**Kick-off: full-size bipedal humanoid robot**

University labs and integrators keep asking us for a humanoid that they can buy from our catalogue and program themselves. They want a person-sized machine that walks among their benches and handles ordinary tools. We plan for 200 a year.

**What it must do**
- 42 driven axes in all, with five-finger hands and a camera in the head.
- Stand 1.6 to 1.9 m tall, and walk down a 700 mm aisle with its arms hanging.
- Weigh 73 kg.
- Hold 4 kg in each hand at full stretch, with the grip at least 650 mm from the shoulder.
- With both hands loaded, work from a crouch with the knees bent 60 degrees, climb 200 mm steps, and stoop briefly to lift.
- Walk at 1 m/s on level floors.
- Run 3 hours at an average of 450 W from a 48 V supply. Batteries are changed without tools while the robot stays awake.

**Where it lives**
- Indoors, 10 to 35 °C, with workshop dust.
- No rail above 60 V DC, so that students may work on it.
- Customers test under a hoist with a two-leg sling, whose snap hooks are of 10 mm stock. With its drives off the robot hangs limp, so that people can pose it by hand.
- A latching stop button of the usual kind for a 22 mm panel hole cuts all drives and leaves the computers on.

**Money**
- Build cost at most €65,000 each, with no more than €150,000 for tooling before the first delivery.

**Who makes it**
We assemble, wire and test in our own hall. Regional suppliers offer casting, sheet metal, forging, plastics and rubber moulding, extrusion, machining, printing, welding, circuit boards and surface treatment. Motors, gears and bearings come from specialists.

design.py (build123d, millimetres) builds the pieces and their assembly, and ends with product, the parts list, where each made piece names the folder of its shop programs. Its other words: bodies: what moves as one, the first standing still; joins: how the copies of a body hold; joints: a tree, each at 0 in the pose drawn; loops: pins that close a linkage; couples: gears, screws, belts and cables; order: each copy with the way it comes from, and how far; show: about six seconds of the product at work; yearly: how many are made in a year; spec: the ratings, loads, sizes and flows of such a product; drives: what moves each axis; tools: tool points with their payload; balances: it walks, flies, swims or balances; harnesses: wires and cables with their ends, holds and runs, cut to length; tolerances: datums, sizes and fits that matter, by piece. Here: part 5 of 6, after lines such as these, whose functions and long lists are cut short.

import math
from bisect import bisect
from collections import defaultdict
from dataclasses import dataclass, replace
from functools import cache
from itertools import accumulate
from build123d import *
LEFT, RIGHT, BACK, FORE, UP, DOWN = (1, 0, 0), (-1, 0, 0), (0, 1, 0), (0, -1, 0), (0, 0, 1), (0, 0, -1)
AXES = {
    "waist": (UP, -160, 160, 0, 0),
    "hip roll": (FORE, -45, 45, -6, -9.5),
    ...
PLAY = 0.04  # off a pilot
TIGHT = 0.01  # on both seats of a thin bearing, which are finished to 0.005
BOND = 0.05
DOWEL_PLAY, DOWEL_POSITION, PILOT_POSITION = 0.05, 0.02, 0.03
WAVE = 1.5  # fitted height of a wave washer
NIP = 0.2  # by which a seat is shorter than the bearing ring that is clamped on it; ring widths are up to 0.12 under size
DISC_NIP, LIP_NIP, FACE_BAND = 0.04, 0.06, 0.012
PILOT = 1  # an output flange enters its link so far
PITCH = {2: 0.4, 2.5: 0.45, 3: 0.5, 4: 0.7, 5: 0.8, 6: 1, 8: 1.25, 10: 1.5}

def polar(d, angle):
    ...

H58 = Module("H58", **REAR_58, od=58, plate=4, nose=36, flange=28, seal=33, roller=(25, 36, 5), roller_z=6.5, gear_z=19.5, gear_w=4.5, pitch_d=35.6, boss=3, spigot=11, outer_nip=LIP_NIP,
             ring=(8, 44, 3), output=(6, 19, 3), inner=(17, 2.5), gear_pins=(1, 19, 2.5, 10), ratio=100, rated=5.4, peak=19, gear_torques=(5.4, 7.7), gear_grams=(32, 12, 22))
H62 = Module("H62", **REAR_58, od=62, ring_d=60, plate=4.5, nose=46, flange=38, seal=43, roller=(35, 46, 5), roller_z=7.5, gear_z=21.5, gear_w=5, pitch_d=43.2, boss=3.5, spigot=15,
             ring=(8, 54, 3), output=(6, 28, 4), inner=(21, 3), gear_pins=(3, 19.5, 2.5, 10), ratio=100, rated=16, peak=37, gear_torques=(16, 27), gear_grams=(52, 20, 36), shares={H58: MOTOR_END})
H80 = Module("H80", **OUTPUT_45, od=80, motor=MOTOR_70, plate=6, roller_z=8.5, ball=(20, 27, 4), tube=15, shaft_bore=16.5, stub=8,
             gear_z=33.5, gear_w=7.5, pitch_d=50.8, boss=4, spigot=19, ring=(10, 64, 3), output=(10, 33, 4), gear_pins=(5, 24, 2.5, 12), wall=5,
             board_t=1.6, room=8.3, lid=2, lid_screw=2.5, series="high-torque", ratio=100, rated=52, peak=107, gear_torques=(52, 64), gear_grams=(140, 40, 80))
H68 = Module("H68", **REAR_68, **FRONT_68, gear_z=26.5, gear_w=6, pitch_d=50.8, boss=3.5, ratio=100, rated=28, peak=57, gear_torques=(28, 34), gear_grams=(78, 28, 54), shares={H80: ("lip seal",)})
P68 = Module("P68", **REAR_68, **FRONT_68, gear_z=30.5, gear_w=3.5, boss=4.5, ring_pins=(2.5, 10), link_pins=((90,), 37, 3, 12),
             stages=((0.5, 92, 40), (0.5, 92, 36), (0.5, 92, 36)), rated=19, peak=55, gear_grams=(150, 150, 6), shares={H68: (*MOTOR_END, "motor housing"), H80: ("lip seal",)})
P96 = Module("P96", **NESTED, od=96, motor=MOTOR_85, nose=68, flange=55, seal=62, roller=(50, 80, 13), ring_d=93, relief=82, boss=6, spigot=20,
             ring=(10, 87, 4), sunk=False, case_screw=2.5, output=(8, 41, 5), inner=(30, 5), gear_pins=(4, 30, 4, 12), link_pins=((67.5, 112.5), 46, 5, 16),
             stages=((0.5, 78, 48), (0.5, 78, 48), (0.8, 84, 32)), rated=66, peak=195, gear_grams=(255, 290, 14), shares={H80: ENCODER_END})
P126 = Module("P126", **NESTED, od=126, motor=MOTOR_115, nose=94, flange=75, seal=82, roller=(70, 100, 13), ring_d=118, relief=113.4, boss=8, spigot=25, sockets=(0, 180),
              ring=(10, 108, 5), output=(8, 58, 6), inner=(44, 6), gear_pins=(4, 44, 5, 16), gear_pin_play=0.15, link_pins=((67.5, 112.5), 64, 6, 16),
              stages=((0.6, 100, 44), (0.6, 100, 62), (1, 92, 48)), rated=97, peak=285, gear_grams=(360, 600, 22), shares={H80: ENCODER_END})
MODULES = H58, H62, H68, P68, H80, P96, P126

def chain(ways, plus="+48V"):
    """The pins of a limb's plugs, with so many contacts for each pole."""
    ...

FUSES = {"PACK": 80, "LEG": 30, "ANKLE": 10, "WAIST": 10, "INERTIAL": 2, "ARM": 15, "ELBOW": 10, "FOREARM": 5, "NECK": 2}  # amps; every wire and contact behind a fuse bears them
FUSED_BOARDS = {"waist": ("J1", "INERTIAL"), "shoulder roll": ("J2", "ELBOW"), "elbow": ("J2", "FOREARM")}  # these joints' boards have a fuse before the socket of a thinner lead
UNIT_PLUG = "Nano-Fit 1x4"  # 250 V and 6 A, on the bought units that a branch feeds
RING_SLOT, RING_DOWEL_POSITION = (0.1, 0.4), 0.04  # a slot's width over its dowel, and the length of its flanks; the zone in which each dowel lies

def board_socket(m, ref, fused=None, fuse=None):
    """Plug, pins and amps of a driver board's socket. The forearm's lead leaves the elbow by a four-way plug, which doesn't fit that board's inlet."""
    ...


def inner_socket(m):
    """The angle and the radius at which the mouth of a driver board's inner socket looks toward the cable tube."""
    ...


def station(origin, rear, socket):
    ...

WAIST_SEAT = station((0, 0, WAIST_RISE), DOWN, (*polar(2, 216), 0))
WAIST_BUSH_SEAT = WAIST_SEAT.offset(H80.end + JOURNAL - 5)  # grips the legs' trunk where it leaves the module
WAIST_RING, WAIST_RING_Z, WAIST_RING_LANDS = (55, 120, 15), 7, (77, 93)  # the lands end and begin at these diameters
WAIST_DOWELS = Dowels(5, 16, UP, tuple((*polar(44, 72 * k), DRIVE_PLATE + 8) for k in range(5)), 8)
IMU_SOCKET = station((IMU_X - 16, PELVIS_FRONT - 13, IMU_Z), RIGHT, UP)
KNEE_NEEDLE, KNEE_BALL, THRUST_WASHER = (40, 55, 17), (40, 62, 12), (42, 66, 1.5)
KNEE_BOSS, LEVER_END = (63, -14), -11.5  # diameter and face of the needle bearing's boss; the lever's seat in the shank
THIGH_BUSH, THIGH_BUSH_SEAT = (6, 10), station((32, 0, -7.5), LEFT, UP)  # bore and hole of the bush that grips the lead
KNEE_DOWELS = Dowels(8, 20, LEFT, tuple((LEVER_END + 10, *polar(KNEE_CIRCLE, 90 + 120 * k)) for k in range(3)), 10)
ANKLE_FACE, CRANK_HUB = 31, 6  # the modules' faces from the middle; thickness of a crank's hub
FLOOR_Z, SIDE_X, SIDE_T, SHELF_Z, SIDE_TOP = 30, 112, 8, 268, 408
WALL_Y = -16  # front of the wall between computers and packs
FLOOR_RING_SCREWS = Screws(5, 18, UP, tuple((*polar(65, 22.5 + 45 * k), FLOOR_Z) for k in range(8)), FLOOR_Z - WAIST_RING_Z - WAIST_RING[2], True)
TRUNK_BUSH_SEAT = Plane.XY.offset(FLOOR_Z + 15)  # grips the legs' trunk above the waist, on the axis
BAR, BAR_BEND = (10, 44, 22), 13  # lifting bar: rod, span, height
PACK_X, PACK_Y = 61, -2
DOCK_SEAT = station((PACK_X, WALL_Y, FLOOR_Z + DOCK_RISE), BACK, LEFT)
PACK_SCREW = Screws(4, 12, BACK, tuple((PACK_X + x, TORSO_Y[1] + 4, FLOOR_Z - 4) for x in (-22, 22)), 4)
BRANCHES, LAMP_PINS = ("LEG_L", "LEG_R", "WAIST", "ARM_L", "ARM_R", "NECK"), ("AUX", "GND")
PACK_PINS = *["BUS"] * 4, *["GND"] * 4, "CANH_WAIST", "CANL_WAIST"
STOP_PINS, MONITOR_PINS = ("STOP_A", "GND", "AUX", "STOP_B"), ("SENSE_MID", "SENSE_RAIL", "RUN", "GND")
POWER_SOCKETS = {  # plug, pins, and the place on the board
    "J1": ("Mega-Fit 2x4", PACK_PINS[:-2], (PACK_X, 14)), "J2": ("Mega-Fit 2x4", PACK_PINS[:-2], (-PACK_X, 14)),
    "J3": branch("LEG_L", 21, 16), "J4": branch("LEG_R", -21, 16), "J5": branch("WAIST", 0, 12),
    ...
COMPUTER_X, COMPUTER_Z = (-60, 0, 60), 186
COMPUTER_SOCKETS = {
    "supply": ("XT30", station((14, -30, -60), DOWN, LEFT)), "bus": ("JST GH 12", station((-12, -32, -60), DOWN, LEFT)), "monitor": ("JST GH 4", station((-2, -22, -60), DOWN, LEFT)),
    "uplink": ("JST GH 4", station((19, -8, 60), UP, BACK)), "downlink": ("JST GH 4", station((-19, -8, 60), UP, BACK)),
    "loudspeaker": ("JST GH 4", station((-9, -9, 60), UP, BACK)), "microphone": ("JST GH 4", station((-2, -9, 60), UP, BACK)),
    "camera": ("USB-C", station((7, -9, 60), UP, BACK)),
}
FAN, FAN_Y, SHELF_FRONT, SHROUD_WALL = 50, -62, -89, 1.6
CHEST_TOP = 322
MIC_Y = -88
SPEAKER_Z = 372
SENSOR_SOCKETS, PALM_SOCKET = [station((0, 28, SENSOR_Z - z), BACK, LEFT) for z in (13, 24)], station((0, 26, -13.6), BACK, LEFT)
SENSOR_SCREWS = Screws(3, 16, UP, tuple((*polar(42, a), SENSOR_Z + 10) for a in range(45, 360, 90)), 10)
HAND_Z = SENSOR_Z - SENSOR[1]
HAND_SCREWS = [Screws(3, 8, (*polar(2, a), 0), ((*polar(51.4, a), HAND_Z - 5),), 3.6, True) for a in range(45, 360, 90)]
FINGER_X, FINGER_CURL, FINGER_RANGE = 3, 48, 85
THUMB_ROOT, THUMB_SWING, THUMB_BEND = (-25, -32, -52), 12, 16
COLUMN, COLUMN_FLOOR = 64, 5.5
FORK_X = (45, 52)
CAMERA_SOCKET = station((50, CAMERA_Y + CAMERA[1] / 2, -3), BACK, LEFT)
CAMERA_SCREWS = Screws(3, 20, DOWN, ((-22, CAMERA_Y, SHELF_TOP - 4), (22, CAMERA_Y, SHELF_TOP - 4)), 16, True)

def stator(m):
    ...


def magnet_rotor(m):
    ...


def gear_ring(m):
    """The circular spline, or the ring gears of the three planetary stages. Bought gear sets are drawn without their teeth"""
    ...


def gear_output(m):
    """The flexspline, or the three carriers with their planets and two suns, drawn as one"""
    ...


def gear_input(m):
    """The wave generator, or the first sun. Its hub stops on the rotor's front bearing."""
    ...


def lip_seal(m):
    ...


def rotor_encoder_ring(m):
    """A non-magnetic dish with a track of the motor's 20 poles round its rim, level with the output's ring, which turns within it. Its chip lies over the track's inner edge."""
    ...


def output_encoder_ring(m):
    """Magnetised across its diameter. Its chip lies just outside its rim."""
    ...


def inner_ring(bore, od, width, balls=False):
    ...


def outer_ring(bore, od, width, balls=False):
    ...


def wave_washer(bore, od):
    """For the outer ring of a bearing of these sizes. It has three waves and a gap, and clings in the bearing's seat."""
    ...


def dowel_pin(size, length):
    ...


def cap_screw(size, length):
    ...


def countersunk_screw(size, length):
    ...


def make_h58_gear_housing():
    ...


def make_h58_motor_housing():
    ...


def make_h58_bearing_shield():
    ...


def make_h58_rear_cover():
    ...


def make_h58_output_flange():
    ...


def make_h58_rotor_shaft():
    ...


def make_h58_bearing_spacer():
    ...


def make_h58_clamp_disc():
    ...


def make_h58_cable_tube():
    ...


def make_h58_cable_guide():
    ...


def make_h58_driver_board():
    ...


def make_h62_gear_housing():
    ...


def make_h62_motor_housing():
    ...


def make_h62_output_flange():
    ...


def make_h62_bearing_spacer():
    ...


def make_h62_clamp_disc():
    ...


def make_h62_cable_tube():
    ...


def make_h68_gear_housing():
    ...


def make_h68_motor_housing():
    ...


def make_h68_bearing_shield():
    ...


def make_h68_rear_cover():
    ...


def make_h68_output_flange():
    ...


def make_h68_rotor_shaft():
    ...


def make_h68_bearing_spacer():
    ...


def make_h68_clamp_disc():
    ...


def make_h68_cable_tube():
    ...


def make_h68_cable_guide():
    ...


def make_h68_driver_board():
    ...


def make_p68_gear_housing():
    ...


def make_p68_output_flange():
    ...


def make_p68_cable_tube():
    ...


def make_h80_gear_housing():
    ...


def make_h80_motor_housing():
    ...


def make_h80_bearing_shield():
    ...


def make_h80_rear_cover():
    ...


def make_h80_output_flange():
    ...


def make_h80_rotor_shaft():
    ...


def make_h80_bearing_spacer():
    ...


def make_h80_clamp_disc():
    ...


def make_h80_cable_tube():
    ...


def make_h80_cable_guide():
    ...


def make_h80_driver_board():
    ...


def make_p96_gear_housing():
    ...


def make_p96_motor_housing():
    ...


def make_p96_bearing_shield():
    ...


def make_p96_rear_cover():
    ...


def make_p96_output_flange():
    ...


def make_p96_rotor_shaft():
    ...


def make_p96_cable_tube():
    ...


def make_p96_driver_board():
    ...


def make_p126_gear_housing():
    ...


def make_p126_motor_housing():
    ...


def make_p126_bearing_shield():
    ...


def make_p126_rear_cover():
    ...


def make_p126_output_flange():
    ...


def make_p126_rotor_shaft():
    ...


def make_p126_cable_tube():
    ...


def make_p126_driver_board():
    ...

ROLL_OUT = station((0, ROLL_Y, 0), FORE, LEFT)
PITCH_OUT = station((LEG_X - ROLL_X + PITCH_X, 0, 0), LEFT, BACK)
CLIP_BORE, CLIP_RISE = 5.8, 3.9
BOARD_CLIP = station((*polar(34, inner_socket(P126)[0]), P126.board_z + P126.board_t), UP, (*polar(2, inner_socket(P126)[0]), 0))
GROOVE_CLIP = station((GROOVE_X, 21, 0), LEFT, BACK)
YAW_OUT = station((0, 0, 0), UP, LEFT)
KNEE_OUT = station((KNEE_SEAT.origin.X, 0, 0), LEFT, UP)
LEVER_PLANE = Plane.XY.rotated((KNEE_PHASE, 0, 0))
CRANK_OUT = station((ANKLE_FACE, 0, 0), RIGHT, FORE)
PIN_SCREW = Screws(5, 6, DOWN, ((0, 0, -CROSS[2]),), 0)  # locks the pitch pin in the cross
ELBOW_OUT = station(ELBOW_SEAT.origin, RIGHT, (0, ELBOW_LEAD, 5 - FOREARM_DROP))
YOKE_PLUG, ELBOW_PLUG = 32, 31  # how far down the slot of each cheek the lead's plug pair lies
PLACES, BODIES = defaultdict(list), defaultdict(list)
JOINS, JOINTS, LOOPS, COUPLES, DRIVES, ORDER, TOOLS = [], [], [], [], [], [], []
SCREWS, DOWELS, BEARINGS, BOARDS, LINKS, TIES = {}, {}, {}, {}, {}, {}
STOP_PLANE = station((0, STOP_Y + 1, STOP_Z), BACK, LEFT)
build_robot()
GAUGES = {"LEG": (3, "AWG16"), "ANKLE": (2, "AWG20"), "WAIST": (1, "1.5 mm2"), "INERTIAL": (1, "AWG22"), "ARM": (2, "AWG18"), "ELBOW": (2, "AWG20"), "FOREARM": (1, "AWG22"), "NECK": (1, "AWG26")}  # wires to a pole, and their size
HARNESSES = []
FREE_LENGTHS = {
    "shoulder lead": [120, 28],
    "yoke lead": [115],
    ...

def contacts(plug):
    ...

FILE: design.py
class Harness:
    def __init__(self, name, after, hand=""):
        self.ends, self.holds, self.runs, self.wires, self.cables, self.pins = {}, {}, [], [], [], {}
        self.name, self.lengths = (hand + name).capitalize(), iter(FREE_LENGTHS.get(name, ()))
        HARNESSES.append({"name": self.name, "after": after, "ends": self.ends, "holds": self.holds, "runs": self.runs, "wires": self.wires, "cables": self.cables})

    def outer(self, joint, ref="J1", early=False):
        """The plug in the notch of a module's rear cover; an early one goes in while the module is built."""
        end = joint.replace(" ", "_")
        plug, self.pins[end], _ = board_socket(BOARDS[joint]["module"], ref, *BOARDS[joint]["fused"])
        self.ends[end] = {"board": BOARDS[joint]["copy"], "ref": ref, "fitted_in_place": True, "keyed": "by the length of its lead", **contacts(plug)}
        if early:
            self.ends[end]["after"] = f"@{joint} driver"
        return end

    def inner(self, joint):
        """The plug under a module's rear cover, and the way from it down the cable tube."""
        m, case = BOARDS[joint]["module"], BOARDS[joint]["case"]
        return [self.outer(joint, "J2", True), case.point((*polar(m.tube / 3, inner_socket(m)[0]), m.board_z + 1)), case.point((0, 0, m.board_z - 12)), case.point((0, 0, 10))]

    def power(self, ref):
        self.ends[ref] = {"board": "Power board-1", "ref": ref, "fitted_in_place": ref in ("J3", "J4", "J5"), "keyed": "by a labelled sleeve", **contacts(POWER_SOCKETS[ref][0])}
        self.pins[ref] = POWER_SOCKETS[ref][1]
        return ref

    def unit(self, end, link, copy, plug, socket, pins=chain(1), **words):
        self.ends[end] = {"on": copy, "by": plug, "at": link.point(socket.origin), "out": link.way(socket.z_dir), "row": link.way(socket.x_dir), **words}
        self.pins[end] = pins
        return end

    def part(self, other, link, piece, ways, at, out, row):
        """The plug pair between this lead, which leaves it along out, and the other."""
        plug = f"Micro-Fit 2x{ways + 1}"
        for own, mate, way in ((self, other, Vector(out)), (other, self, -Vector(out))):
            own.unit("plug", link, link.has[piece], plug, station(at, way, row).offset(3), chain(ways), mates=mate.name + ".plug", fitted_in_place=True, **contacts(plug))
        return "plug"

    def hold(self, link, at, along, **words):
        name = f"{'t' if words else 'y'}{len(self.holds) + 1}"
        self.holds[name] = {"at": link.point(at), "along": link.way(along), **words}
        return name

    def tie(self, name, side, bundle, early=False):
        """An early tie is closed round the lead that hangs from a module as soon as its mount is on."""
        link, plane, copy = TIES[name, side]
        return self.hold(link, plane.offset(4 + bundle / 2).origin, plane.y_dir, tie=copy, **{"after": copy} if early else {})

    def run(self, *way, cover="twisted"):
        via = [x for k, stop in enumerate(way) for x in ((stop, next(self.lengths, 0)) if isinstance(stop, str) and k < len(way) - 1 else (stop,))]
        self.runs.append({"via": via, "cover": cover} if cover else via)
        return way[0], way[-1]

    def wire(self, a, i, b, k, kind, amps):
        nets = dict.fromkeys((self.pins[a][i], self.pins[b][k]))
        self.wires.append([">".join(nets), f"{a}.{i % len(self.pins[a]) + 1}", f"{b}.{k % len(self.pins[b]) + 1}", kind, amps])

    def feed(self, a, b, fuse, size=None):
        """48 V and its return, sized for all that the fuse passes, and the CAN pair."""
        m, n = (len(self.pins[end]) // 2 - 1 for end in (a, b))
        ways, size = GAUGES[fuse][0], size or GAUGES[fuse][1]
        for k in range(ways):
            self.wire(a, k, b, k, f"{size} PTFE flex red", FUSES[fuse] / ways)
            self.wire(a, m + k, b, n + k, f"{size} PTFE flex black", FUSES[fuse] / ways)
        self.wire(a, -2, b, -2, "AWG26 PTFE flex yellow", 0.05)
        self.wire(a, -1, b, -1, "AWG26 PTFE flex green", 0.05)

    def pair(self, a, b, amps, first=0):
        self.wire(a, first, b, 0, "AWG26 silicone red", amps)
        self.wire(a, first + 1, b, 1, "AWG26 silicone black", amps)


def led(link, *points):
    return [link.point(p) for p in points]


def wire_arm(hand):
    shoulder, yoke, arm, elbow, forearm, link, wrist = (LINKS[hand + n] for n in ("shoulder", "shoulder yoke", "upper arm", "elbow yoke", "forearm", "wrist link", "hand"))
    h = Harness("shoulder lead", yoke.has["Shoulder idler"], hand)
    h.feed(*h.run(*h.inner(hand + "shoulder pitch"), shoulder.point((-52, 5, 0)), h.tie("shoulder", shoulder.side, 4.4, True), shoulder.point((-47, 34, 0)), h.outer(hand + "shoulder roll"), cover=None), "ARM")
    h, tail = (Harness(name, yoke.has["Shoulder idler"], hand) for name in ("yoke lead", "arm twist tail"))
    plug = h.part(tail, yoke, "Shoulder yoke", 2, (0, -49.5, -YOKE_PLUG), UP, LEFT)
    h.feed(*h.run(*h.inner(hand + "shoulder roll"), yoke.point((0, -47, -4)), plug, cover=None), "ELBOW")
    tail.feed(*tail.run(plug, yoke.point((0, -46, -51)), tail.tie("yoke", yoke.side, 3.6, True), yoke.point((0, -6, -53)), *tail.inner(hand + "arm twist")[::-1], cover=None), "ELBOW")
    h = Harness("upper arm lead", "@" + hand + "elbow", hand)
    h.feed(*h.run(h.outer(hand + "arm twist", early=True), *led(arm, (36, 0, -75), (20, 0, -115), (-12, 0, -171), (-28, -6, -195)), h.outer(hand + "elbow")), "ELBOW")
    h, tail = (Harness(name, elbow.has["Left elbow idler"], hand) for name in ("elbow lead", "forearm twist tail"))
    plug = h.part(tail, elbow, "Left elbow yoke", 1, ELBOW_OUT.from_local_coords((ELBOW_PLUG, 0, -5)), -ELBOW_OUT.x_dir, ELBOW_OUT.y_dir)
    h.feed(*h.run(*h.inner(hand + "elbow"), elbow.point((40, 2, -4)), plug), "FOREARM")
    tail.feed(*tail.run(plug, elbow.point((37, 21, -45)), tail.tie("elbow", elbow.side, 2.5, True), elbow.point((3, 22, -40)), *tail.inner(hand + "forearm twist")[::-1]), "FOREARM")
    h = Harness("forearm lead", "@" + hand + "wrist", hand)
    h.feed(*h.run(h.outer(hand + "forearm twist"), *led(forearm, (29, 0, -66), (14, 0, -82), (-19, 0, -104)), h.outer(hand + "wrist pitch", early=True)), "FOREARM")
    h = Harness("wrist lead", link.has["Wrist idler"], hand)
    h.feed(*h.run(*h.inner(hand + "wrist pitch"), link.point((40, -3, -4)), h.tie("wrist", link.side, 2.5), *led(link, (40, -15, -32), (28, -24, -36), (6, -25, -39)), h.outer(hand + "wrist roll")), "FOREARM")
    sensor = lambda h, k: h.unit("sensor", wrist, wrist.has["Force sensor"], UNIT_PLUG, SENSOR_SOCKETS[k], keyed="by the length of its lead")
    h = Harness("hand lead", wrist.has["Hand idler"], hand)
    h.feed(*h.run(*h.inner(hand + "wrist roll"), *led(wrist, (0, 40, -4), (0, 41, -20)), h.tie("hand", wrist.side, 2.5), wrist.point((0, 48, -60)), sensor(h, 0)), "FOREARM")
    h = Harness("palm lead", wrist.has["Hand idler"], hand)
    palm = h.unit("hand", wrist, wrist.has["Left palm"], UNIT_PLUG, Plane(Pos(0, 0, HAND_Z) * PALM_SOCKET.location), keyed="by the length of its lead")
    h.feed(*h.run(sensor(h, 1), wrist.point((0, 49, HAND_Z - 2)), palm), "FOREARM")


def wire_leg(hand):
    bracket, hip, thigh, shank = (LINKS[hand + n] for n in ("hip bracket", "hip", "thigh", "shank"))
    h, tail = Harness("hip bracket lead", "@" + hand + "leg", hand), Harness("hip pitch tail", "@" + bracket.name, hand)
    plug = h.part(tail, bracket, "Hip roll bracket", 3, (27, 65, 0), RIGHT, UP)
    h.feed(*h.run(*h.inner(hand + "hip roll"), bracket.point((2, 60, 0)), plug, cover=None), "LEG")
    socket, *tube = tail.inner(hand + "hip pitch")
    before = tail.hold(bracket, GROOVE_CLIP.offset(CLIP_RISE).origin, GROOVE_CLIP.x_dir, by=bracket.has["Cable clip"])
    behind = tail.hold(BOARDS[hand + "hip pitch"]["case"], BOARD_CLIP.offset(CLIP_RISE).origin, BOARD_CLIP.x_dir, by=BOARDS[hand + "hip pitch"]["clip"])
    tail.feed(*tail.run(plug, *led(bracket, (51, 63, 0), (54, 52, 0), (54, 34, 0)), before, bracket.point((55, 6, 0)), *tube[::-1], behind, socket, cover=None), "LEG")
    h = Harness("hip lead", "@" + bracket.name, hand)
    h.feed(*h.run(h.outer(hand + "hip pitch"), *led(hip, (63, 4, -74), (62, 22, -82), (50, 33, -79)), h.outer(hand + "hip yaw")), "LEG")
    h = Harness("thigh lead", thigh.has["Tie mount"], hand)
    h.feed(*h.run(*h.inner(hand + "hip yaw"), thigh.point((6, 0, -6)), h.hold(thigh, THIGH_BUSH_SEAT.offset(3).origin, LEFT, by=thigh.has["Thigh cable bush"]), thigh.point((51, -5, -8)), h.outer(hand + "knee drive"), cover=None), "LEG")
    h = Harness("knee lead", thigh.has["Tie mount"], hand)
    tie = h.tie("thigh", thigh.side, 3.6)
    way = *led(shank, (44, 0, 8), (28, 0, 0), (15, 0, -10)), h.tie("shank", shank.side, 3.6, True), *led(shank, (8, 0, -58), (-10, 4, -90), (-32, 10, -100))
    h.feed(*h.run(h.outer(hand + "knee drive", "J3"), tie, *way, h.outer(hand + "outer ankle drive")), "ANKLE")
    h, crank = Harness("shank lead", thigh.has["Tie mount"], hand), LINKS[hand + "outer crank"]
    bush = h.hold(crank, (ANKLE_FACE + PILOT + 3, 0, 0), LEFT, by=crank.has["Cable bush"])
    h.feed(*h.run(*h.inner(hand + "outer ankle drive"), bush, *led(shank, (51, 9, -160), (52, 6, -177), (42, 6, -197)), h.outer(hand + "inner ankle drive")), "ANKLE")

def wire_trunk():
    pelvis, torso, neck, gimbal, head = (LINKS[n] for n in ("pelvis", "torso", "neck", "neck gimbal", "head"))
    h = Harness("waist trunk", "Power board-1")
    top, low = h.hold(torso, TRUNK_BUSH_SEAT.offset(3).origin, UP, by="Waist cable bush-2"), h.hold(pelvis, WAIST_BUSH_SEAT.offset(3).origin, DOWN, by="Waist cable bush-1")
    fork = h.hold(pelvis, WAIST_SEAT.offset(H80.board_z - 4).origin, DOWN)
    h.run(top, torso.point((0, 0, 10)), fork, low, cover=None)
    for ref, joint, k in (("J3", "left hip roll", 1), ("J4", "right hip roll", -1)):
        h.run(h.power(ref), torso.point((k * 12, -24, 74)), top)
        h.run(low, *led(pelvis, (3 * k, -6, 32), (4 * k, -20, 36), (10 * k, -32, 46)), h.outer(joint, early=True))
        h.feed(ref, joint.replace(" ", "_"), "LEG", GAUGES["WAIST"][1])  # thicker among so many
    h.run(h.power("J5"), torso.point((0, -26, 76)), top)
    h.run(fork, h.outer("waist", "J2", True))
    h.feed("J5", "waist", "WAIST")
    h = Harness("inertial unit lead", "Power board-1")
    h.feed(*h.run(h.outer("waist"), *led(pelvis, (-40, -29, 66), (-44, -32, 92), (-50, -46, 102), (-58, -56, 88), (-56, -56, 72)), h.unit("unit", pelvis, "Inertial unit-1", UNIT_PLUG, IMU_SOCKET), cover="grey braid"), "INERTIAL")

    h, tail = Harness("neck lead", "@head and neck"), Harness("neck pitch tail", "@head and neck")
    plug = h.part(tail, neck, "Neck column", 1, (0, -10, COLUMN / 2 + 2), DOWN, LEFT)
    h.feed(*h.run(*h.inner("neck yaw"), plug), "NECK")
    tie = tail.hold(neck, (FORK_X[0] - 1.2, 0, 145), UP, tie="Neck fork-1")
    tail.feed(*tail.run(plug, *led(neck, (0, 0, 74), (14, 0, 92), (36, 0, 120)), tie, *led(neck, (46, 0, 172), (50, 0, 196)), *tail.inner("neck pitch")[::-1]), "NECK")
    h = Harness("head lead", "@head and neck")
    h.feed(*h.run(h.outer("neck pitch"), *led(gimbal, (-12, -2, 33), (-7, -17, 40), (0, -33, 30), (0, -37, 17)), *h.inner("neck roll")[::-1]), "NECK")

    for side, hand, pack, data, arm, fan, third in ((1, "left ", "J1", "J15", "J6", "J10", "J8"), (-1, "right ", "J2", "J16", "J7", "J11", "J12")):
        flank, number = torso.flank(side), (3 - side) // 2
        h = Harness("pack lead", f"Battery dock-{number}", hand)
        dock = h.unit("dock", flank, f"Battery dock-{number}", "lead", station(DOCK_SEAT.offset(-5).origin, FORE, LEFT), PACK_PINS, pitch=3.2)
        h.run(dock, flank.point((PACK_X, -41, 90)), h.power(pack), cover=None)
        h.run(dock, flank.point((80, -41, 88)), h.power(data))
        for k, net in enumerate(PACK_PINS[:-2]):
            h.wire(dock, k, pack, k, "4 mm2 PTFE " + ("red" if net == "BUS" else "black"), FUSES["PACK"] / PACK_PINS.count(net))
        for k, colour in enumerate(("yellow", "green")):
            h.wire(dock, k - 2, data, k, "AWG26 PTFE " + colour, 0.05)

        h = Harness(hand + "torso loom", "@back")
        low, high = (h.tie(name, side, 6.6) for name in ("low", "high"))
        top = h.hold(flank, (97, -34, SHELF_Z + 12), UP)
        for ref, point in ((arm, (80, -64, 80)), (fan, (70, -86, 72)), (third, (84, -82, 76))):
            h.run(h.power(ref), flank.point(point), low)
        h.run(low, high, flank.point((100, -42, 250)), top, cover="braid")
        h.run(top, *led(flank, (97, -27, 297), (92, -12, 286), (83, -2, 292)), h.outer(hand + "shoulder pitch"))
        h.feed(arm, hand.strip() + "_shoulder_pitch", "ARM")
        for n, k in enumerate((2, 1) if side > 0 else (0,)):
            x = COMPUTER_X[k] + 18
            lead = h.unit(f"fan{k + 1}", torso, f"Fan-{k + 1}", "lead", station((x, FAN_Y + FAN / 2, SHELF_Z + 16), BACK, LEFT), LAMP_PINS)
            h.run(top, flank.point((90, -28, 303)), torso.point((x + 4 * side, -22, 294)), lead)
            h.pair(fan, lead, 0.05, first=2 * n)
        if side > 0:
            h.run(top, *led(flank, (92, -44, 310), (62, -38, 345), (30, -22, 380), (8, -24, 390)), h.outer("neck yaw"), cover="braid")
            h.feed(third, "neck_yaw", "NECK")
        else:
            h.run(top, flank.point((88, -22, 294)), h.tie("shelf", 1, 3.2), *led(flank, (24, 26, 296), (4, 54, 326)), h.unit("stop", torso.at(STOP_PLANE), "Stop button-1", "solder", station((0, 0, -42), DOWN, LEFT), STOP_PINS, pitch=5))
            for k, colour in enumerate(("orange", "black", "red", "violet")):
                h.wire(third, k, "stop", k, "AWG26 silicone " + colour, 0.01)

    boxes = [(torso.at(Plane((x, WALL_Y, COMPUTER_Z))), f"Computer-{k}") for k, x in enumerate(COMPUTER_X, 1)]
    socket = lambda h, k, name, pins=(): h.unit(f"{name}{k + 1}", *boxes[k], *COMPUTER_SOCKETS[name], pins, keyed="by a labelled sleeve", after=boxes[k][1])
    h = Harness("computer supply", "@back")
    fork = h.hold(torso, (0, -84, 76), UP)
    h.run(h.power("J9"), fork)
    for k, x in enumerate(COMPUTER_X):
        _, end = h.run(fork, torso.point((0.6 * (x + 14), -64, 96)), socket(h, k, "supply", ("PC", "GND")))
        h.wire("J9", k, end, 0, "AWG22 silicone red", 1.3)
        h.wire("J9", k + 3, end, 1, "AWG22 silicone black", 1.3)
    h = Harness("bus lead", "@back")
    ends = h.run(h.power("J14"), torso.point((-48, -76, 84)), socket(h, 0, "bus", POWER_SOCKETS["J14"][1]))
    for k in range(2 * len(BRANCHES)):
        h.wire(ends[0], k, ends[1], k, "AWG28 silicone " + ("yellow", "green")[k % 2], 0.05)
    h = Harness("monitor lead", "@back")
    ends = h.run(h.power("J17"), torso.point((-56, -70, 96)), socket(h, 0, "monitor", MONITOR_PINS))
    for k, colour in enumerate(("white", "blue", "violet", "black")):
        h.wire(ends[0], k, ends[1], k, "AWG28 silicone " + colour, 0.01)
    for k in (0, 1):
        h = Harness("network lead", "@back", ("first ", "second ")[k])
        pins = "TX+", "TX-", "RX+", "RX-"
        ends = h.run(socket(h, k, "uplink", pins), torso.point((COMPUTER_X[k] + 30, WALL_Y - 8, 261)), socket(h, k + 1, "downlink", pins))
        for n, colour in enumerate(("yellow", "orange", "white", "blue")):
            h.wire(ends[0], n, ends[1], n, "AWG28 silicone " + colour, 0.05)
    for name, k, copy, after, mouth, way in (("loudspeaker lead", 1, "Loudspeaker-1", "@back", station((0, -46, SPEAKER_Z - 30), DOWN, LEFT), ((-9, -25, 280), (-3, -42, 318))),
                                             ("microphone lead", 1, "Microphone bar-1", "@chest", station((0, MIC_Y + 14, CHEST_TOP + 12), BACK, LEFT), ((-2, -26, 280), (8, -54, 322)))):
        h, pins = Harness(name, after), ("+5V", "D-", "D+", "GND")
        ends = h.run(socket(h, k, name.split()[0], pins), *led(torso, *way), h.unit("unit", torso, copy, "lead", mouth, pins))
        for n, colour in enumerate(("red", "white", "green", "black")):
            h.wire(ends[0], n, ends[1], n, "AWG28 silicone " + colour, 0.5)
    h = Harness("lamp lead", "@chest")
    h.ends["lamp"], h.pins["lamp"] = {"board": "Lamp board-1", "ref": "J1"}, LAMP_PINS
    h.pair(*h.run(h.power("J13"), *led(torso, (24, -99, 120), (2, -101, 215), (0, -106, 234)), "lamp", cover="sleeve"), 0.02)

    h = Harness("camera cable", "@back")
    ties = h.hold(neck, (FORK_X[1] + 1.6, 0, 135), UP, tie="Neck fork-1"), h.tie("bridge", 1, 3)
    ends = h.run(h.unit("camera", head, "Depth camera-1", "USB-C", CAMERA_SOCKET, after="Depth camera-1"), *led(head, (58, -50, -6), (66, -22, -40)), ties[0], *led(neck, (62, 20, 90), (60, 65, 50)), ties[1],
                 *led(torso, (48, 44, 370), (26, 4, 330), (8, -23, 300)), socket(h, 1, "camera"))
    h.cables.append({"kind": "USB robot cable", "d": 3, "from": ends[0], "to": ends[1], "amps": 0.7})


for hand in ("left ", "right "):
    wire_arm(hand)
    wire_leg(hand)
wire_trunk()


# What each piece is

AL6, AL7, STEEL, ACETAL = "aluminium 6061-T6", "aluminium 7075-T6", "alloy steel 42CrMo4", "acetal (POM)"
BLACK, WHITE, BLUE, BRIGHT = "#1d1d20 paint", "#e9e7e4 paint", "#1f5cc0 paint", "aluminium"
BLACK_ANODISED, BLUE_ANODISED = "#1d1d20 anodised", "#1f5cc0 anodised"
PIECES = {}


def kinds(names):
    return [n for name in names for n in ([name, name.replace("Left", "Right")] if name.startswith("Left") else [name]) if n in PLACES]


def made(material, finish, *names):
    for name in kinds(names):
        PIECES[name] = {"folder": name.lower().replace(" ", "_"), "material": material, "finish": finish}


def bought(title, material, finish, grams, *names, **words):
    for name in kinds(names):
        PIECES[name] = {"bought": title, "material": material, "finish": finish, "grams": grams, **words}


def threads(*sets, depth=None, shift=(0, 0, 0)):
    ends = lambda k, s, along: list(Vector(s) + Vector(shift) - Vector(k.out) * along)
    return [{"male": False, "d": k.size, "pitch": PITCH[k.size], "from": ends(k, s, k.grip), "to": ends(k, s, k.grip + depth if depth else k.length + 1)} for k in sets for s in k.seats]


def stud(d, start, end, pitch=None, male=True):
    return [{"male": male, "d": d, "pitch": pitch or PITCH[d], "from": [0, 0, start], "to": [0, 0, end]}]


for m in MODULES:
    own = lambda *parts: [f"{m.name} {part}" for part in parts]
    made(AL6, BLACK_ANODISED, *own("gear housing", "motor housing", "bearing shield", "rear cover"))
    made(AL7, BRIGHT, *own("output flange", "rotor shaft", "bearing spacer"))
    made(*((STEEL, "blackened steel") if m in (H68, H80) else (AL7, BRIGHT)), *own("clamp disc"))
    made("stainless steel 304", "stainless steel", *own("cable tube"))
    made(ACETAL, "white plastic", *own("cable guide"))
    made("FR4", "green", *own("driver board"))
    title = f"frameless torque motor {m.motor.od} x {m.motor.stack}, bore {m.motor.bore}, {m.motor.torque} N m, 48 V, {m.motor.rpm} rpm"
    bought(title, "laminated silicon steel", "copper", m.motor.grams[0], *own("stator"))
    bought(title, "steel ring with neodymium magnets", "nickel", m.motor.grams[1], *own("magnet rotor"))
    if m.planetary:
        title = f"three-stage hollow planetary reducer set {m.ring_d}, {m.ratio} to 1, {m.rated} N m"
    else:
        title = "{} strain wave reducer, hollow component set {}, bore {}, {} to 1, {} N m at 2000 rpm, {} N m mean".format(m.series, round(m.pitch_d / 2.54), m.ball[0], m.ratio, *m.gear_torques)
    bought(title, "alloy steel", "grey steel", m.gear_grams[0], *own("gear ring"))
    bought(title, "alloy steel", "bright steel", m.gear_grams[1], *own("gear output"), threads=threads(m.gear_screws, depth=m.boss + 2 * m.planetary))
    bought(title, "bearing steel", "bright steel", m.gear_grams[2], *own("gear input"))
    bought(f"rotary lip seal {m.flange} x {m.seal} x 3, NBR", "rubber NBR", "black rubber", round(m.seal / 25), *own("lip seal"))
    bought(f"20-pole encoder magnet ring, sintered N48SH, on a non-magnetic hub, {m.ball[0]} x {m.tracks[1] + 4}", "stainless steel", "dark grey", 7, *own("rotor encoder ring"))
    bought(f"two-pole encoder magnet ring {m.tube} x {m.output_magnet_d} x 1, N48SH, diametral", "sintered neodymium", "dark grey", 2, *own("output encoder ring"))
    bought(f"gap-type wave spring washer that clings in a {m.ball[1]} mm bore, 2.5 free, {m.ball[1]} N at {WAVE}", "spring steel", "blackened steel", round(m.ball[1] ** 3 / 60000, 2), f"Wave washer {m.ball[1]}", flexible=True)
BEARING_KINDS = {"Ball": "sealed thin section ball", "Crossed roller": "full-complement crossed roller", "Needle": "sealed needle roller"}
for name, (kind, (d, od, width)) in BEARINGS.items():
    title, grams = f"{BEARING_KINDS[kind]} bearing {d} x {od} x {width}", (od * od - d * d) * width / 200
    if any(m.roller == (d, od, width) and not m.planetary for m in MODULES):
        title += ", rings ground to width within 0.01"
    bought(title, "bearing steel", "ground steel", round(0.4 * grams, 1), name + " inner ring")
    bought(title, "bearing steel", "ground steel", round(0.6 * grams, 1), name + " outer ring")
for name, dowels in DOWELS.items():
    bought(f"hardened dowel pin {dowels.size:g} m6 x {dowels.length}, both ends chamfered, ISO 8734", "bearing steel", "ground steel", round(dowels.size**2 * dowels.length / 163, 1), name)
for name, screws in SCREWS.items():
    PIECES[name] = {"bought": f"{'ISO10642' if screws.sunk else 'ISO4762'} M{screws.size:g}x{screws.length:g}", "finish": "blackened steel"}
PIECES["Heat-set insert"] = {"bought": "INSERT M3x4"}
PIECES["Set screw"] = {"bought": f"ISO4026 M{PIN_SCREW.size}x{PIN_SCREW.length}"}
PIECES["Lock nut"] = {"bought": "ISO4035 M8"}
PIECES["Thin bar nut"] = {"bought": f"ISO4035 M{BAR[0]}", "finish": "blackened steel"}
PIECES["Bar nut"] = {"bought": f"ISO4032 M{BAR[0]}", "finish": "blackened steel"}

made(AL7, BLACK_ANODISED, "Pelvis frame", "Waist shelf", "Hip roll bracket", "Hip frame", "Left thigh frame", "Left thigh plate", "Knee link", "Knee pin cap", "Knee hub", "Foot", "Waist drive plate",
     "Shoulder bracket", "Wrist bracket", "Left wrist link", "Wrist idler", "Neck fork", "Neck gimbal")
made(AL6, BLACK_ANODISED, "Pelvis front", "Pelvis post", "Torso floor", "Left torso side", "Torso wall", "Torso shelf", "Neck bridge", "Shoulder cup", "Forearm tube", "Neck column", "Neck idler", "Camera carrier")
made(AL7, WHITE, "Left shank frame", "Shoulder yoke", "Shoulder idler", "Left elbow bracket", "Left elbow yoke", "Left elbow idler", "Hand yoke", "Hand idler")
made(AL6, WHITE, "Upper arm tube")
made(AL7, BLUE_ANODISED, "Long ankle rod", "Short ankle rod")
made(STEEL, "blackened steel", "Knee crank", "Knee lever", "Ankle crank", "Ankle cross", "Heel shaft", "Lifting bar")  # cut as it is sold, at about 30 HRC
made("ABS", BLUE, "Left hip front shell", "Left hip rear shell")
made("ABS", WHITE, "Left thigh front shell", "Left thigh rear shell", "Shoulder front shell", "Shoulder rear shell")
made("PA12", BLUE, "Left knee inner shell", "Left knee outer shell", "Left shank inner shell", "Left shank outer shell")
made("PA12", WHITE, "Left elbow shell", "Left elbow shell lid", "Left elbow cap", "Head front shell", "Head rear shell")
made("PA12", BLACK, "Toe cap", "Chest plate", "Back cover", "Visor", "Crown panel", "Left ear panel")
made("PA12", "black plastic", "Air shroud", "Trunk clamp", "Ankle cover")
made("rubber NR", "black rubber", "Sole")
made("FR4", "green", "Power board", "Lamp board", *(f"{axis.capitalize()} driver board" for axis in FUSED_BOARDS))

WAIST_BEARING = "sealed crossed roller bearing with mounting holes 55 x 120 x 15, RU 85"
bought(WAIST_BEARING, "bearing steel", "blackened steel", 370, "Waist bearing inner ring", threads=threads(FLOOR_RING_SCREWS, depth=WAIST_RING[2]))
bought(WAIST_BEARING, "bearing steel", "blackened steel", 630, "Waist bearing outer ring")
HAND = "five-finger servo hand with six linear actuators, 48 V, CAN"
bought(HAND, "aluminium", WHITE, 380, "Left palm")
bought(HAND, "aluminium", WHITE, 22, "Finger")
bought(HAND, "aluminium", BLACK, 30, "Thumb")
bought(HAND, "aluminium", BLACK, 10, "Thumb root")
bought(HAND, "plastic", "#26262a plastic", 22, "Left palm pad")
bought(HAND, "plastic", "#26262a plastic", 3, "Fingertip")
bought("six-axis force sensor 56 x 34, 48 V, CAN, looped through to the tool", "aluminium", "aluminium", 190, "Force sensor", threads=threads(SENSOR_SCREWS, *HAND_SCREWS))
bought(f"hot-swap high-rate lithium battery pack 48 V 15 Ah for parallel use, with {FUSES['PACK']} A fuse, two-way protection board on CAN, charging socket and on-off button", "PC-ABS", "black plastic", 4000, "Battery pack")
bought("floating blind-mate battery connector with leads, two 100 A and two signal contacts, 80 V", "PBT", "black plastic", 34, "Battery dock")
bought("knurled thumb screw M4 x 12, DIN 464", "steel", "blackened steel", 9, "Thumb screw", threads=stud(PACK_SCREW.size, 0, -PACK_SCREW.length))
bought("embedded computer with heat sink, 48 V 60 W", "aluminium", BLACK, 650, "Computer")
bought("axial fan 50 x 50 x 15, 48 V 2 W", "PBT", "black plastic", 28, "Fan")
bought("boxed USB loudspeaker, 5 V 3 W", "ABS", "black plastic", 160, "Loudspeaker")
bought("USB microphone array bar, 5 V", "ABS", "#303034 plastic", 90, "Microphone bar")
bought("stereo depth camera 124 x 29 x 26, 5 V 3 W", "aluminium", "#2c2c30 paint", 133, "Depth camera", threads=threads(CAMERA_SCREWS))
bought("inertial measurement unit, 48 V, CAN", "aluminium", "#b8401e paint", 20, "Inertial unit")
bought("latching mushroom stop switch for a 22 mm hole, one-piece, 2 NC with direct opening, 60 V 2 A", "PA6", "#c0281e plastic", 48, "Stop button", threads=stud(21.8, 0, -14, 1))
bought("panel ring nut M22 x 1", "PA6", "black plastic", 2, "Stop button nut", threads=stud(21.8, -4.5, -10.5, 1, False))
bought("padded hook-and-loop band 3 mm, thigh", "cloth", "black fabric", 70, "Left thigh wrap")
bought("padded hook-and-loop band 3 mm, arm", "cloth", "black fabric", 15, "Arm wrap")
bought("high-misalignment rod end M8, male, bore 8, 10 kN", "steel", "blackened steel", 24, "Rod end eye", threads=stud(8, -17, -38))
bought("high-misalignment rod end M8, male, bore 8, 10 kN", "bearing steel", "chrome", 26, "Rod end ball")
bought("low-head shoulder screw 10 x 10, M8", "alloy steel", "ground steel", 13, "Ankle roll pin", threads=stud(8, 0, -8))
bought("PTFE-lined wrapped bush 25 x 28 x 10", "steel", "bronze", 9, "Knee link bush")
bought("hardened and ground bearing sleeve 20 x 25 x 10.5, bore chamfered 2 at one end", "bearing steel", "ground steel", 14, "Knee pin ring")
bought("PTFE-lined thrust washer 42 x 66 x 1.5, ISO 6525", "steel", "bronze", 23, "Knee thrust washer")
bought("PTFE-lined bronze collar bush, fitted bore 12 E10, outside 14, 7 long", "steel", "bronze", 4, "Ankle pitch bush")
bought("PTFE-lined bronze collar bush, fitted bore 10 E10, outside 12, 9 long", "steel", "bronze", 3, "Ankle roll bush")
bought("self-adhesive cable clip for 6 mm, 10 x 8.6", "PA6", "black plastic", 0.2, "Cable clip")
bought("self-adhesive tie mount 12 x 12", "PA6", "black plastic", 0.4, "Tie mount")
bought("push-in rubber cable bush for a 12 mm hole, bore 3.5", "rubber EPDM", "black rubber", 0.8, "Cable bush")
bought("push-in rubber cable bush for a 10 mm hole, bore 6", "rubber EPDM", "black rubber", 0.45, "Thigh cable bush")
bought("push-in rubber cable bush for a 15 mm hole, bore 9", "rubber EPDM", "black rubber", 0.9, "Waist cable bush")
bought("hardened dowel pin 12 m6 x 40, ISO 8734", "bearing steel", "ground steel", 35, "Ankle pitch pin")


def stance(seconds, thumb=(), **angles):
    """A step of the show. Angles count from the upright stance; a pair is left and right, but the thumbs' is swing and bend."""
    move = {f"{hand} thumb {axis}": angle - drawn for hand in ("left", "right") for axis, angle, drawn in zip(("swing", "bend"), thumb, (THUMB_SWING, THUMB_BEND))}
    for key, value in angles.items():
        axis = key.replace("_", " ")
        for k, (hand, angle) in enumerate(zip(("left ", "right "), value if isinstance(value, tuple) else (value, value))):
            if axis == "fingers":
                move.update({f"{hand}{name} finger": angle - FINGER_CURL for name in ("index", "middle", "ring", "little")})
            else:
                move[axis if axis.startswith(("waist", "neck")) else hand + axis] = angle - AXES[axis][3 + k]
    return {"move": move, "seconds": seconds}


def clear_way(axis, left, right):
    """An axis has its whole range once its neighbours stand so."""
    for hand, angles in (("left ", left), ("right ", right)):
        next(joint for joint in JOINTS if joint["name"] == hand + axis)["after"] = angles


clear_way("wrist roll", {"left shoulder roll": 25}, {"right shoulder roll": 25})  # the hand away from the hip
clear_way("thumb swing", {"left index finger": -FINGER_CURL}, {"right index finger": -FINGER_CURL})
clear_way("hip yaw", {"right hip roll": 30}, {"left hip roll": 30})  # the legs apart

SHOW = [
    stance(0.8, hip_roll=0, hip_yaw=0, hip_pitch=-12, knee=24, ankle_pitch=-12, neck_pitch=0, shoulder_roll=10, elbow=-25, fingers=20),
    stance(0.8, hip_pitch=(-50, 10), knee=(80, 14), ankle_pitch=(-25, -20), ankle_roll=(6, 0), shoulder_pitch=(25, -30), waist=8),
    stance(0.9, hip_pitch=(10, -50), knee=(14, 80), ankle_pitch=(-20, -25), ankle_roll=(0, 6), shoulder_pitch=(-30, 25), shoulder_roll=18, waist=-8, fingers=0, thumb=(45, 0)),
    stance(1.2, hip_pitch=-25, knee=50, ankle_pitch=-25, ankle_roll=0, waist=0, shoulder_pitch=-30, shoulder_roll=4, arm_twist=-12, elbow=-50, neck_pitch=22,
           forearm_twist=20, wrist_pitch=15, wrist_roll=12, fingers=45, thumb=(35, 20)),
    stance(1.2, hip_pitch=-8, knee=16, ankle_pitch=-8, shoulder_pitch=-55, elbow=-70, waist=55, neck_yaw=25, neck_pitch=0, neck_roll=10),
]


TOLERANCES = {}


def features_of(piece):
    return TOLERANCES.setdefault(piece, {"general": "ISO 2768-mK", "features": []})["features"]


def faced(piece, *faces):
    """The faces that set the nip of a bearing ring, each by a diameter on it and its height."""
    features_of(piece).extend({"at": [d / 2, 0, z], "place": FACE_BAND} for d, z in faces)


def placed(piece, dowels, *pilots, sliding=False, zone=DOWEL_POSITION):
    """The position zone of a piece's dowel holes, and of the pilot that centres the same joint: a point on its axis, and its diameter."""
    depth, size = (dowels.grip - 1, dowels.slide) if sliding else (dowels.grip + 1, dowels.size)
    rounds = [(Vector(s) - Vector(dowels.out) * depth, size, zone) for s in dowels.seats] + [(*pilot, max(zone, PILOT_POSITION)) for pilot in pilots]
    for name in kinds([piece]):
        features = features_of(name)
        features += [{"at": [-x if name.startswith("Right") else x, y, z], "d": d, "position": band} for (x, y, z), d, band in rounds]


for m in MODULES:
    placed(f"{m.name} output flange", m.gear_dowels, ((0, 0, m.boss_z + 1), m.spigot_d))
    if m.planetary:
        placed(f"{m.name} output flange", m.link_dowels, ((0, 0, 0), m.flange))
        placed(f"{m.name} gear housing", m.ring_dowels, ((0, 0, m.gear_z + 0.5), m.ring_d), zone=RING_DOWEL_POSITION)
    else:
        faced(f"{m.name} output flange", (m.flange - 1, m.roller_z), (m.roller[0] - 1, m.roller_end - m.nip))
        if m.disc > m.gear_dowels.size:
            placed(f"{m.name} clamp disc", m.gear_dowels, sliding=True)
    if m.outer_nip < NIP:
        faced(f"{m.name} gear housing", (m.roller[1] - 1, m.roller_z), (m.ring_d - 1, m.gear_z - m.outer_nip))
        faced(f"{m.name} bearing spacer", (m.roller[1] + 2, m.roller_end), (m.roller[1] + 2, m.gear_z))
for piece, m, seat in (("Hip roll bracket", P96, ROLL_OUT), ("Hip roll bracket", P126, PITCH_OUT), ("Left thigh frame", P96, YAW_OUT), ("Knee crank", P126, KNEE_OUT), ("Ankle crank", P68, CRANK_OUT)):
    placed(piece, m.link_dowels.on(seat), (seat.offset(-PILOT / 2).origin, m.flange + PLAY), sliding=True)
placed("Knee lever", KNEE_DOWELS, ((LEVER_END - 1, 0, 0), KNEE_NEEDLE[0] + TIGHT))
placed("Left shank frame", KNEE_DOWELS.on(LEVER_PLANE), ((LEVER_END - 1, 0, 0), KNEE_NEEDLE[0] + BOND), sliding=True)
placed("Waist drive plate", WAIST_DOWELS)
placed("Torso floor", WAIST_DOWELS, sliding=True)


def copies(name, piece):
    return [place * piece for place in PLACES[name]]


if __name__ == "__main__":
    assembly = Compound(children=[
        *copies("H58 gear housing", make_h58_gear_housing()),  # H58 gear housing
        *copies("H58 motor housing", make_h58_motor_housing()),  # H58 motor housing
        *copies("H58 bearing shield", make_h58_bearing_shield()),  # H58 bearing shield
        *copies("H58 rear cover", make_h58_rear_cover()),  # H58 rear cover
        *copies("H58 output flange", make_h58_output_flange()),  # H58 output flange
        *copies("H58 rotor shaft", make_h58_rotor_shaft()),  # H58 rotor shaft
        *copies("H58 bearing spacer", make_h58_bearing_spacer()),  # H58 bearing spacer
        *copies("H58 clamp disc", make_h58_clamp_disc()),  # H58 clamp disc
        *copies("H58 cable tube", make_h58_cable_tube()),  # H58 cable tube
        *copies("H58 cable guide", make_h58_cable_guide()),  # H58 cable guide
        *copies("H58 driver board", make_h58_driver_board()),  # H58 driver board
        *copies("H58 stator", stator(H58)),  # H58 stator
        *copies("H58 magnet rotor", magnet_rotor(H58)),  # H58 magnet rotor
        *copies("H58 gear ring", gear_ring(H58)),  # H58 gear ring
        *copies("H58 gear output", gear_output(H58)),  # H58 gear output
        *copies("H58 gear input", gear_input(H58)),  # H58 gear input
        *copies("H58 lip seal", lip_seal(H58)),  # H58 lip seal
        *copies("H58 rotor encoder ring", rotor_encoder_ring(H58)),  # H58 rotor encoder ring
        *copies("H58 output encoder ring", output_encoder_ring(H58)),  # H58 output encoder ring
        *copies("Wave washer 18", wave_washer(12, 18)),  # Wave washer 18
        *copies("H62 gear housing", make_h62_gear_housing()),  # H62 gear housing
        *copies("H62 motor housing", make_h62_motor_housing()),  # H62 motor housing
        *copies("H62 output flange", make_h62_output_flange()),  # H62 output flange
        *copies("H62 cable tube", make_h62_cable_tube()),  # H62 cable tube
        *copies("H62 gear ring", gear_ring(H62)),  # H62 gear ring
        *copies("H62 gear output", gear_output(H62)),  # H62 gear output
        *copies("H62 gear input", gear_input(H62)),  # H62 gear input
        *copies("H62 lip seal", lip_seal(H62)),  # H62 lip seal
        *copies("H62 bearing spacer", make_h62_bearing_spacer()),  # H62 bearing spacer
        *copies("H62 clamp disc", make_h62_clamp_disc()),  # H62 clamp disc
        *copies("H68 gear housing", make_h68_gear_housing()),  # H68 gear housing
        *copies("H68 motor housing", make_h68_motor_housing()),  # H68 motor housing
        *copies("H68 bearing shield", make_h68_bearing_shield()),  # H68 bearing shield
        *copies("H68 rear cover", make_h68_rear_cover()),  # H68 rear cover
        *copies("H68 output flange", make_h68_output_flange()),  # H68 output flange
        *copies("H68 rotor shaft", make_h68_rotor_shaft()),  # H68 rotor shaft
        *copies("H68 bearing spacer", make_h68_bearing_spacer()),  # H68 bearing spacer
        *copies("H68 clamp disc", make_h68_clamp_disc()),  # H68 clamp disc
        *copies("H68 cable tube", make_h68_cable_tube()),  # H68 cable tube
        *copies("H68 cable guide", make_h68_cable_guide()),  # H68 cable guide
        *copies("H68 driver board", make_h68_driver_board()),  # H68 driver board
        *copies("H68 stator", stator(H68)),  # H68 stator
        *copies("H68 magnet rotor", magnet_rotor(H68)),  # H68 magnet rotor
        *copies("H68 gear ring", gear_ring(H68)),  # H68 gear ring
        *copies("H68 gear output", gear_output(H68)),  # H68 gear output
        *copies("H68 gear input", gear_input(H68)),  # H68 gear input
        *copies("H68 rotor encoder ring", rotor_encoder_ring(H68)),  # H68 rotor encoder ring
        *copies("H68 output encoder ring", output_encoder_ring(H68)),  # H68 output encoder ring
        *copies("Wave washer 21", wave_washer(15, 21)),  # Wave washer 21
        *copies("P68 gear housing", make_p68_gear_housing()),  # P68 gear housing
        *copies("P68 output flange", make_p68_output_flange()),  # P68 output flange
        *copies("P68 cable tube", make_p68_cable_tube()),  # P68 cable tube
        *copies("P68 gear ring", gear_ring(P68)),  # P68 gear ring
        *copies("P68 gear output", gear_output(P68)),  # P68 gear output
        *copies("P68 gear input", gear_input(P68)),  # P68 gear input
        *copies("H80 gear housing", make_h80_gear_housing()),  # H80 gear housing
        *copies("H80 motor housing", make_h80_motor_housing()),  # H80 motor housing
        *copies("H80 bearing shield", make_h80_bearing_shield()),  # H80 bearing shield
        *copies("H80 rear cover", make_h80_rear_cover()),  # H80 rear cover
        *copies("H80 output flange", make_h80_output_flange()),  # H80 output flange
        *copies("H80 rotor shaft", make_h80_rotor_shaft()),  # H80 rotor shaft
        *copies("H80 bearing spacer", make_h80_bearing_spacer()),  # H80 bearing spacer
        *copies("H80 clamp disc", make_h80_clamp_disc()),  # H80 clamp disc
        *copies("H80 cable tube", make_h80_cable_tube()),  # H80 cable tube
        *copies("H80 cable guide", make_h80_cable_guide()),  # H80 cable guide
        *copies("H80 driver board", make_h80_driver_board()),  # H80 driver board
        *copies("H80 stator", stator(H80)),  # H80 stator
        *copies("H80 magnet rotor", magnet_rotor(H80)),  # H80 magnet rotor
        *copies("H80 gear ring", gear_ring(H80)),  # H80 gear ring
        *copies("H80 gear output", gear_output(H80)),  # H80 gear output
        *copies("H80 gear input", gear_input(H80)),  # H80 gear input
        *copies("H80 lip seal", lip_seal(H80)),  # H80 lip seal
        *copies("H80 rotor encoder ring", rotor_encoder_ring(H80)),  # H80 rotor encoder ring
        *copies("H80 output encoder ring", output_encoder_ring(H80)),  # H80 output encoder ring
        *copies("Wave washer 27", wave_washer(20, 27)),  # Wave washer 27
        *copies("P96 gear housing", make_p96_gear_housing()),  # P96 gear housing
        *copies("P96 motor housing", make_p96_motor_housing()),  # P96 motor housing
        *copies("P96 bearing shield", make_p96_bearing_shield()),  # P96 bearing shield
        *copies("P96 rear cover", make_p96_rear_cover()),  # P96 rear cover
        *copies("P96 output flange", make_p96_output_flange()),  # P96 output flange
        *copies("P96 rotor shaft", make_p96_rotor_shaft()),  # P96 rotor shaft
        *copies("P96 cable tube", make_p96_cable_tube()),  # P96 cable tube
        *copies("P96 driver board", make_p96_driver_board()),  # P96 driver board
        *copies("P96 stator", stator(P96)),  # P96 stator
        *copies("P96 magnet rotor", magnet_rotor(P96)),  # P96 magnet rotor
        *copies("P96 gear ring", gear_ring(P96)),  # P96 gear ring
        *copies("P96 gear output", gear_output(P96)),  # P96 gear output
        *copies("P96 gear input", gear_input(P96)),  # P96 gear input
        *copies("P96 lip seal", lip_seal(P96)),  # P96 lip seal
        *copies("Wave washer 32", wave_washer(20, 32)),  # Wave washer 32
        *copies("P126 gear housing", make_p126_gear_housing()),  # P126 gear housing
        *copies("P126 motor housing", make_p126_motor_housing()),  # P126 motor housing
        *copies("P126 bearing shield", make_p126_bearing_shield()),  # P126 bearing shield
        *copies("P126 rear cover", make_p126_rear_cover()),  # P126 rear cover
        *copies("P126 output flange", make_p126_output_flange()),  # P126 output flange
        *copies("P126 rotor shaft", make_p126_rotor_shaft()),  # P126 rotor shaft
        *copies("P126 cable tube", make_p126_cable_tube()),  # P126 cable tube
        *copies("P126 driver board", make_p126_driver_board()),  # P126 driver board
        *copies("P126 stator", stator(P126)),  # P126 stator
        *copies("P126 magnet rotor", magnet_rotor(P126)),  # P126 magnet rotor
        *copies("P126 gear ring", gear_ring(P126)),  # P126 gear ring
        *copies("P126 gear output", gear_output(P126)),  # P126 gear output
        *copies("P126 gear input", gear_input(P126)),  # P126 gear input
        *copies("P126 lip seal", lip_seal(P126)),  # P126 lip seal
        *copies("Crossed roller bearing 50x80x13 inner ring", inner_ring(50, 80, 13)),  # Crossed roller bearing 50x80x13 inner ring
        *copies("Crossed roller bearing 50x80x13 outer ring", outer_ring(50, 80, 13)),  # Crossed roller bearing 50x80x13 outer ring
        *copies("Ball bearing 20x32x7 inner ring", inner_ring(20, 32, 7, balls=True)),  # Ball bearing 20x32x7 inner ring
        *copies("Ball bearing 20x32x7 outer ring", outer_ring(20, 32, 7, balls=True)),  # Ball bearing 20x32x7 outer ring
        *copies("Crossed roller bearing 70x100x13 inner ring", inner_ring(70, 100, 13)),  # Crossed roller bearing 70x100x13 inner ring
        *copies("Crossed roller bearing 70x100x13 outer ring", outer_ring(70, 100, 13)),  # Crossed roller bearing 70x100x13 outer ring
        *copies("Needle bearing 40x55x17 inner ring", inner_ring(40, 55, 17)),  # Needle bearing 40x55x17 inner ring
        *copies("Needle bearing 40x55x17 outer ring", outer_ring(40, 55, 17)),  # Needle bearing 40x55x17 outer ring
        *copies("Crossed roller bearing 35x46x5 inner ring", inner_ring(35, 46, 5)),  # Crossed roller bearing 35x46x5 inner ring
        *copies("Crossed roller bearing 35x46x5 outer ring", outer_ring(35, 46, 5)),  # Crossed roller bearing 35x46x5 outer ring
        *copies("Ball bearing 15x21x4 inner ring", inner_ring(15, 21, 4, balls=True)),  # Ball bearing 15x21x4 inner ring
        *copies("Ball bearing 15x21x4 outer ring", outer_ring(15, 21, 4, balls=True)),  # Ball bearing 15x21x4 outer ring
        *copies("Ball bearing 40x62x12 inner ring", inner_ring(40, 62, 12, balls=True)),  # Ball bearing 40x62x12 inner ring

        *copies("Ball bearing 40x62x12 outer ring", outer_ring(40, 62, 12, balls=True)),  # Ball bearing 40x62x12 outer ring
        *copies("Crossed roller bearing 40x56x8 inner ring", inner_ring(40, 56, 8)),  # Crossed roller bearing 40x56x8 inner ring
        *copies("Crossed roller bearing 40x56x8 outer ring", outer_ring(40, 56, 8)),  # Crossed roller bearing 40x56x8 outer ring
        *copies("Ball bearing 20x27x4 inner ring", inner_ring(20, 27, 4, balls=True)),  # Ball bearing 20x27x4 inner ring
        *copies("Ball bearing 20x27x4 outer ring", outer_ring(20, 27, 4, balls=True)),  # Ball bearing 20x27x4 outer ring
        *copies("Crossed roller bearing 25x36x5 inner ring", inner_ring(25, 36, 5)),  # Crossed roller bearing 25x36x5 inner ring
        *copies("Crossed roller bearing 25x36x5 outer ring", outer_ring(25, 36, 5)),  # Crossed roller bearing 25x36x5 outer ring
        *copies("Ball bearing 12x18x4 inner ring", inner_ring(12, 18, 4, balls=True)),  # Ball bearing 12x18x4 inner ring
        *copies("Ball bearing 12x18x4 outer ring", outer_ring(12, 18, 4, balls=True)),  # Ball bearing 12x18x4 outer ring
        *copies("Dowel pin 4x12", dowel_pin(4, 12)),  # Dowel pin 4x12
        *copies("Dowel pin 5x16", dowel_pin(5, 16)),  # Dowel pin 5x16
        *copies("Dowel pin 6x16", dowel_pin(6, 16)),  # Dowel pin 6x16
        *copies("Dowel pin 2.5x10", dowel_pin(2.5, 10)),  # Dowel pin 2.5x10
        *copies("Dowel pin 3x12", dowel_pin(3, 12)),  # Dowel pin 3x12
        *copies("Dowel pin 8x20", dowel_pin(8, 20)),  # Dowel pin 8x20
        *copies("Dowel pin 2.5x12", dowel_pin(2.5, 12)),  # Dowel pin 2.5x12
        *copies("Countersunk screw M5x30", countersunk_screw(5, 30)),  # Countersunk screw M5x30
        *copies("Cap screw M5x22", cap_screw(5, 22)),  # Cap screw M5x22
        *copies("Cap screw M2.5x22", cap_screw(2.5, 22)),  # Cap screw M2.5x22
        *copies("Cap screw M2x6", cap_screw(2, 6)),  # Cap screw M2x6
        *copies("Cap screw M3x18", cap_screw(3, 18)),  # Cap screw M3x18
        *copies("Cap screw M4x28", cap_screw(4, 28)),  # Cap screw M4x28
        *copies("Cap screw M6x25", cap_screw(6, 25)),  # Cap screw M6x25
        *copies("Cap screw M3x25", cap_screw(3, 25)),  # Cap screw M3x25
        *copies("Countersunk screw M5x35", countersunk_screw(5, 35)),  # Countersunk screw M5x35
        *copies("Countersunk screw M6x22", countersunk_screw(6, 22)),  # Countersunk screw M6x22
        *copies("Countersunk screw M6x20", countersunk_screw(6, 20)),  # Countersunk screw M6x20
        *copies("Cap screw M3x8", cap_screw(3, 8)),  # Cap screw M3x8
        *copies("Cap screw M3x14", cap_screw(3, 14)),  # Cap screw M3x14
        *copies("Cap screw M2x16", cap_screw(2, 16)),  # Cap screw M2x16
        *copies("Cap screw M4x14", cap_screw(4, 14)),  # Cap screw M4x14
        *copies("Cap screw M8x30", cap_screw(8, 30)),  # Cap screw M8x30
        *copies("Cap screw M8x35", cap_screw(8, 35)),  # Cap screw M8x35
        *copies("Cap screw M5x20", cap_screw(5, 20)),  # Cap screw M5x20
        *copies("Countersunk screw M4x10", countersunk_screw(4, 10)),  # Countersunk screw M4x10
        *copies("Cap screw M3x35", cap_screw(3, 35)),  # Cap screw M3x35
        *copies("Cap screw M2.5x18", cap_screw(2.5, 18)),  # Cap screw M2.5x18
        *copies("Countersunk screw M3x45", countersunk_screw(3, 45)),  # Countersunk screw M3x45
        *copies("Countersunk screw M6x16", countersunk_screw(6, 16)),  # Countersunk screw M6x16
        *copies("Cap screw M2.5x8", cap_screw(2.5, 8)),  # Cap screw M2.5x8
        *copies("Countersunk screw M4x16", countersunk_screw(4, 16)),  # Countersunk screw M4x16
        *copies("Countersunk screw M3x16", countersunk_screw(3, 16)),  # Countersunk screw M3x16
        *copies("Cap screw M3x20", cap_screw(3, 20)),  # Cap screw M3x20
        *copies("Cap screw M2.5x14", cap_screw(2.5, 14)),  # Cap screw M2.5x14
        *copies("Cap screw M2x14", cap_screw(2, 14)),  # Cap screw M2x14
        *copies("Countersunk screw M3x28", countersunk_screw(3, 28)),  # Countersunk screw M3x28
        *copies("Cap screw M3x10", cap_screw(3, 10)),  # Cap screw M3x10
        *copies("Countersunk screw M3x20", countersunk_screw(3, 20)),  # Countersunk screw M3x20
        *copies("Cap screw M2.5x10", cap_screw(2.5, 10)),  # Cap screw M2.5x10
        *copies("Countersunk screw M3x10", countersunk_screw(3, 10)),  # Countersunk screw M3x10
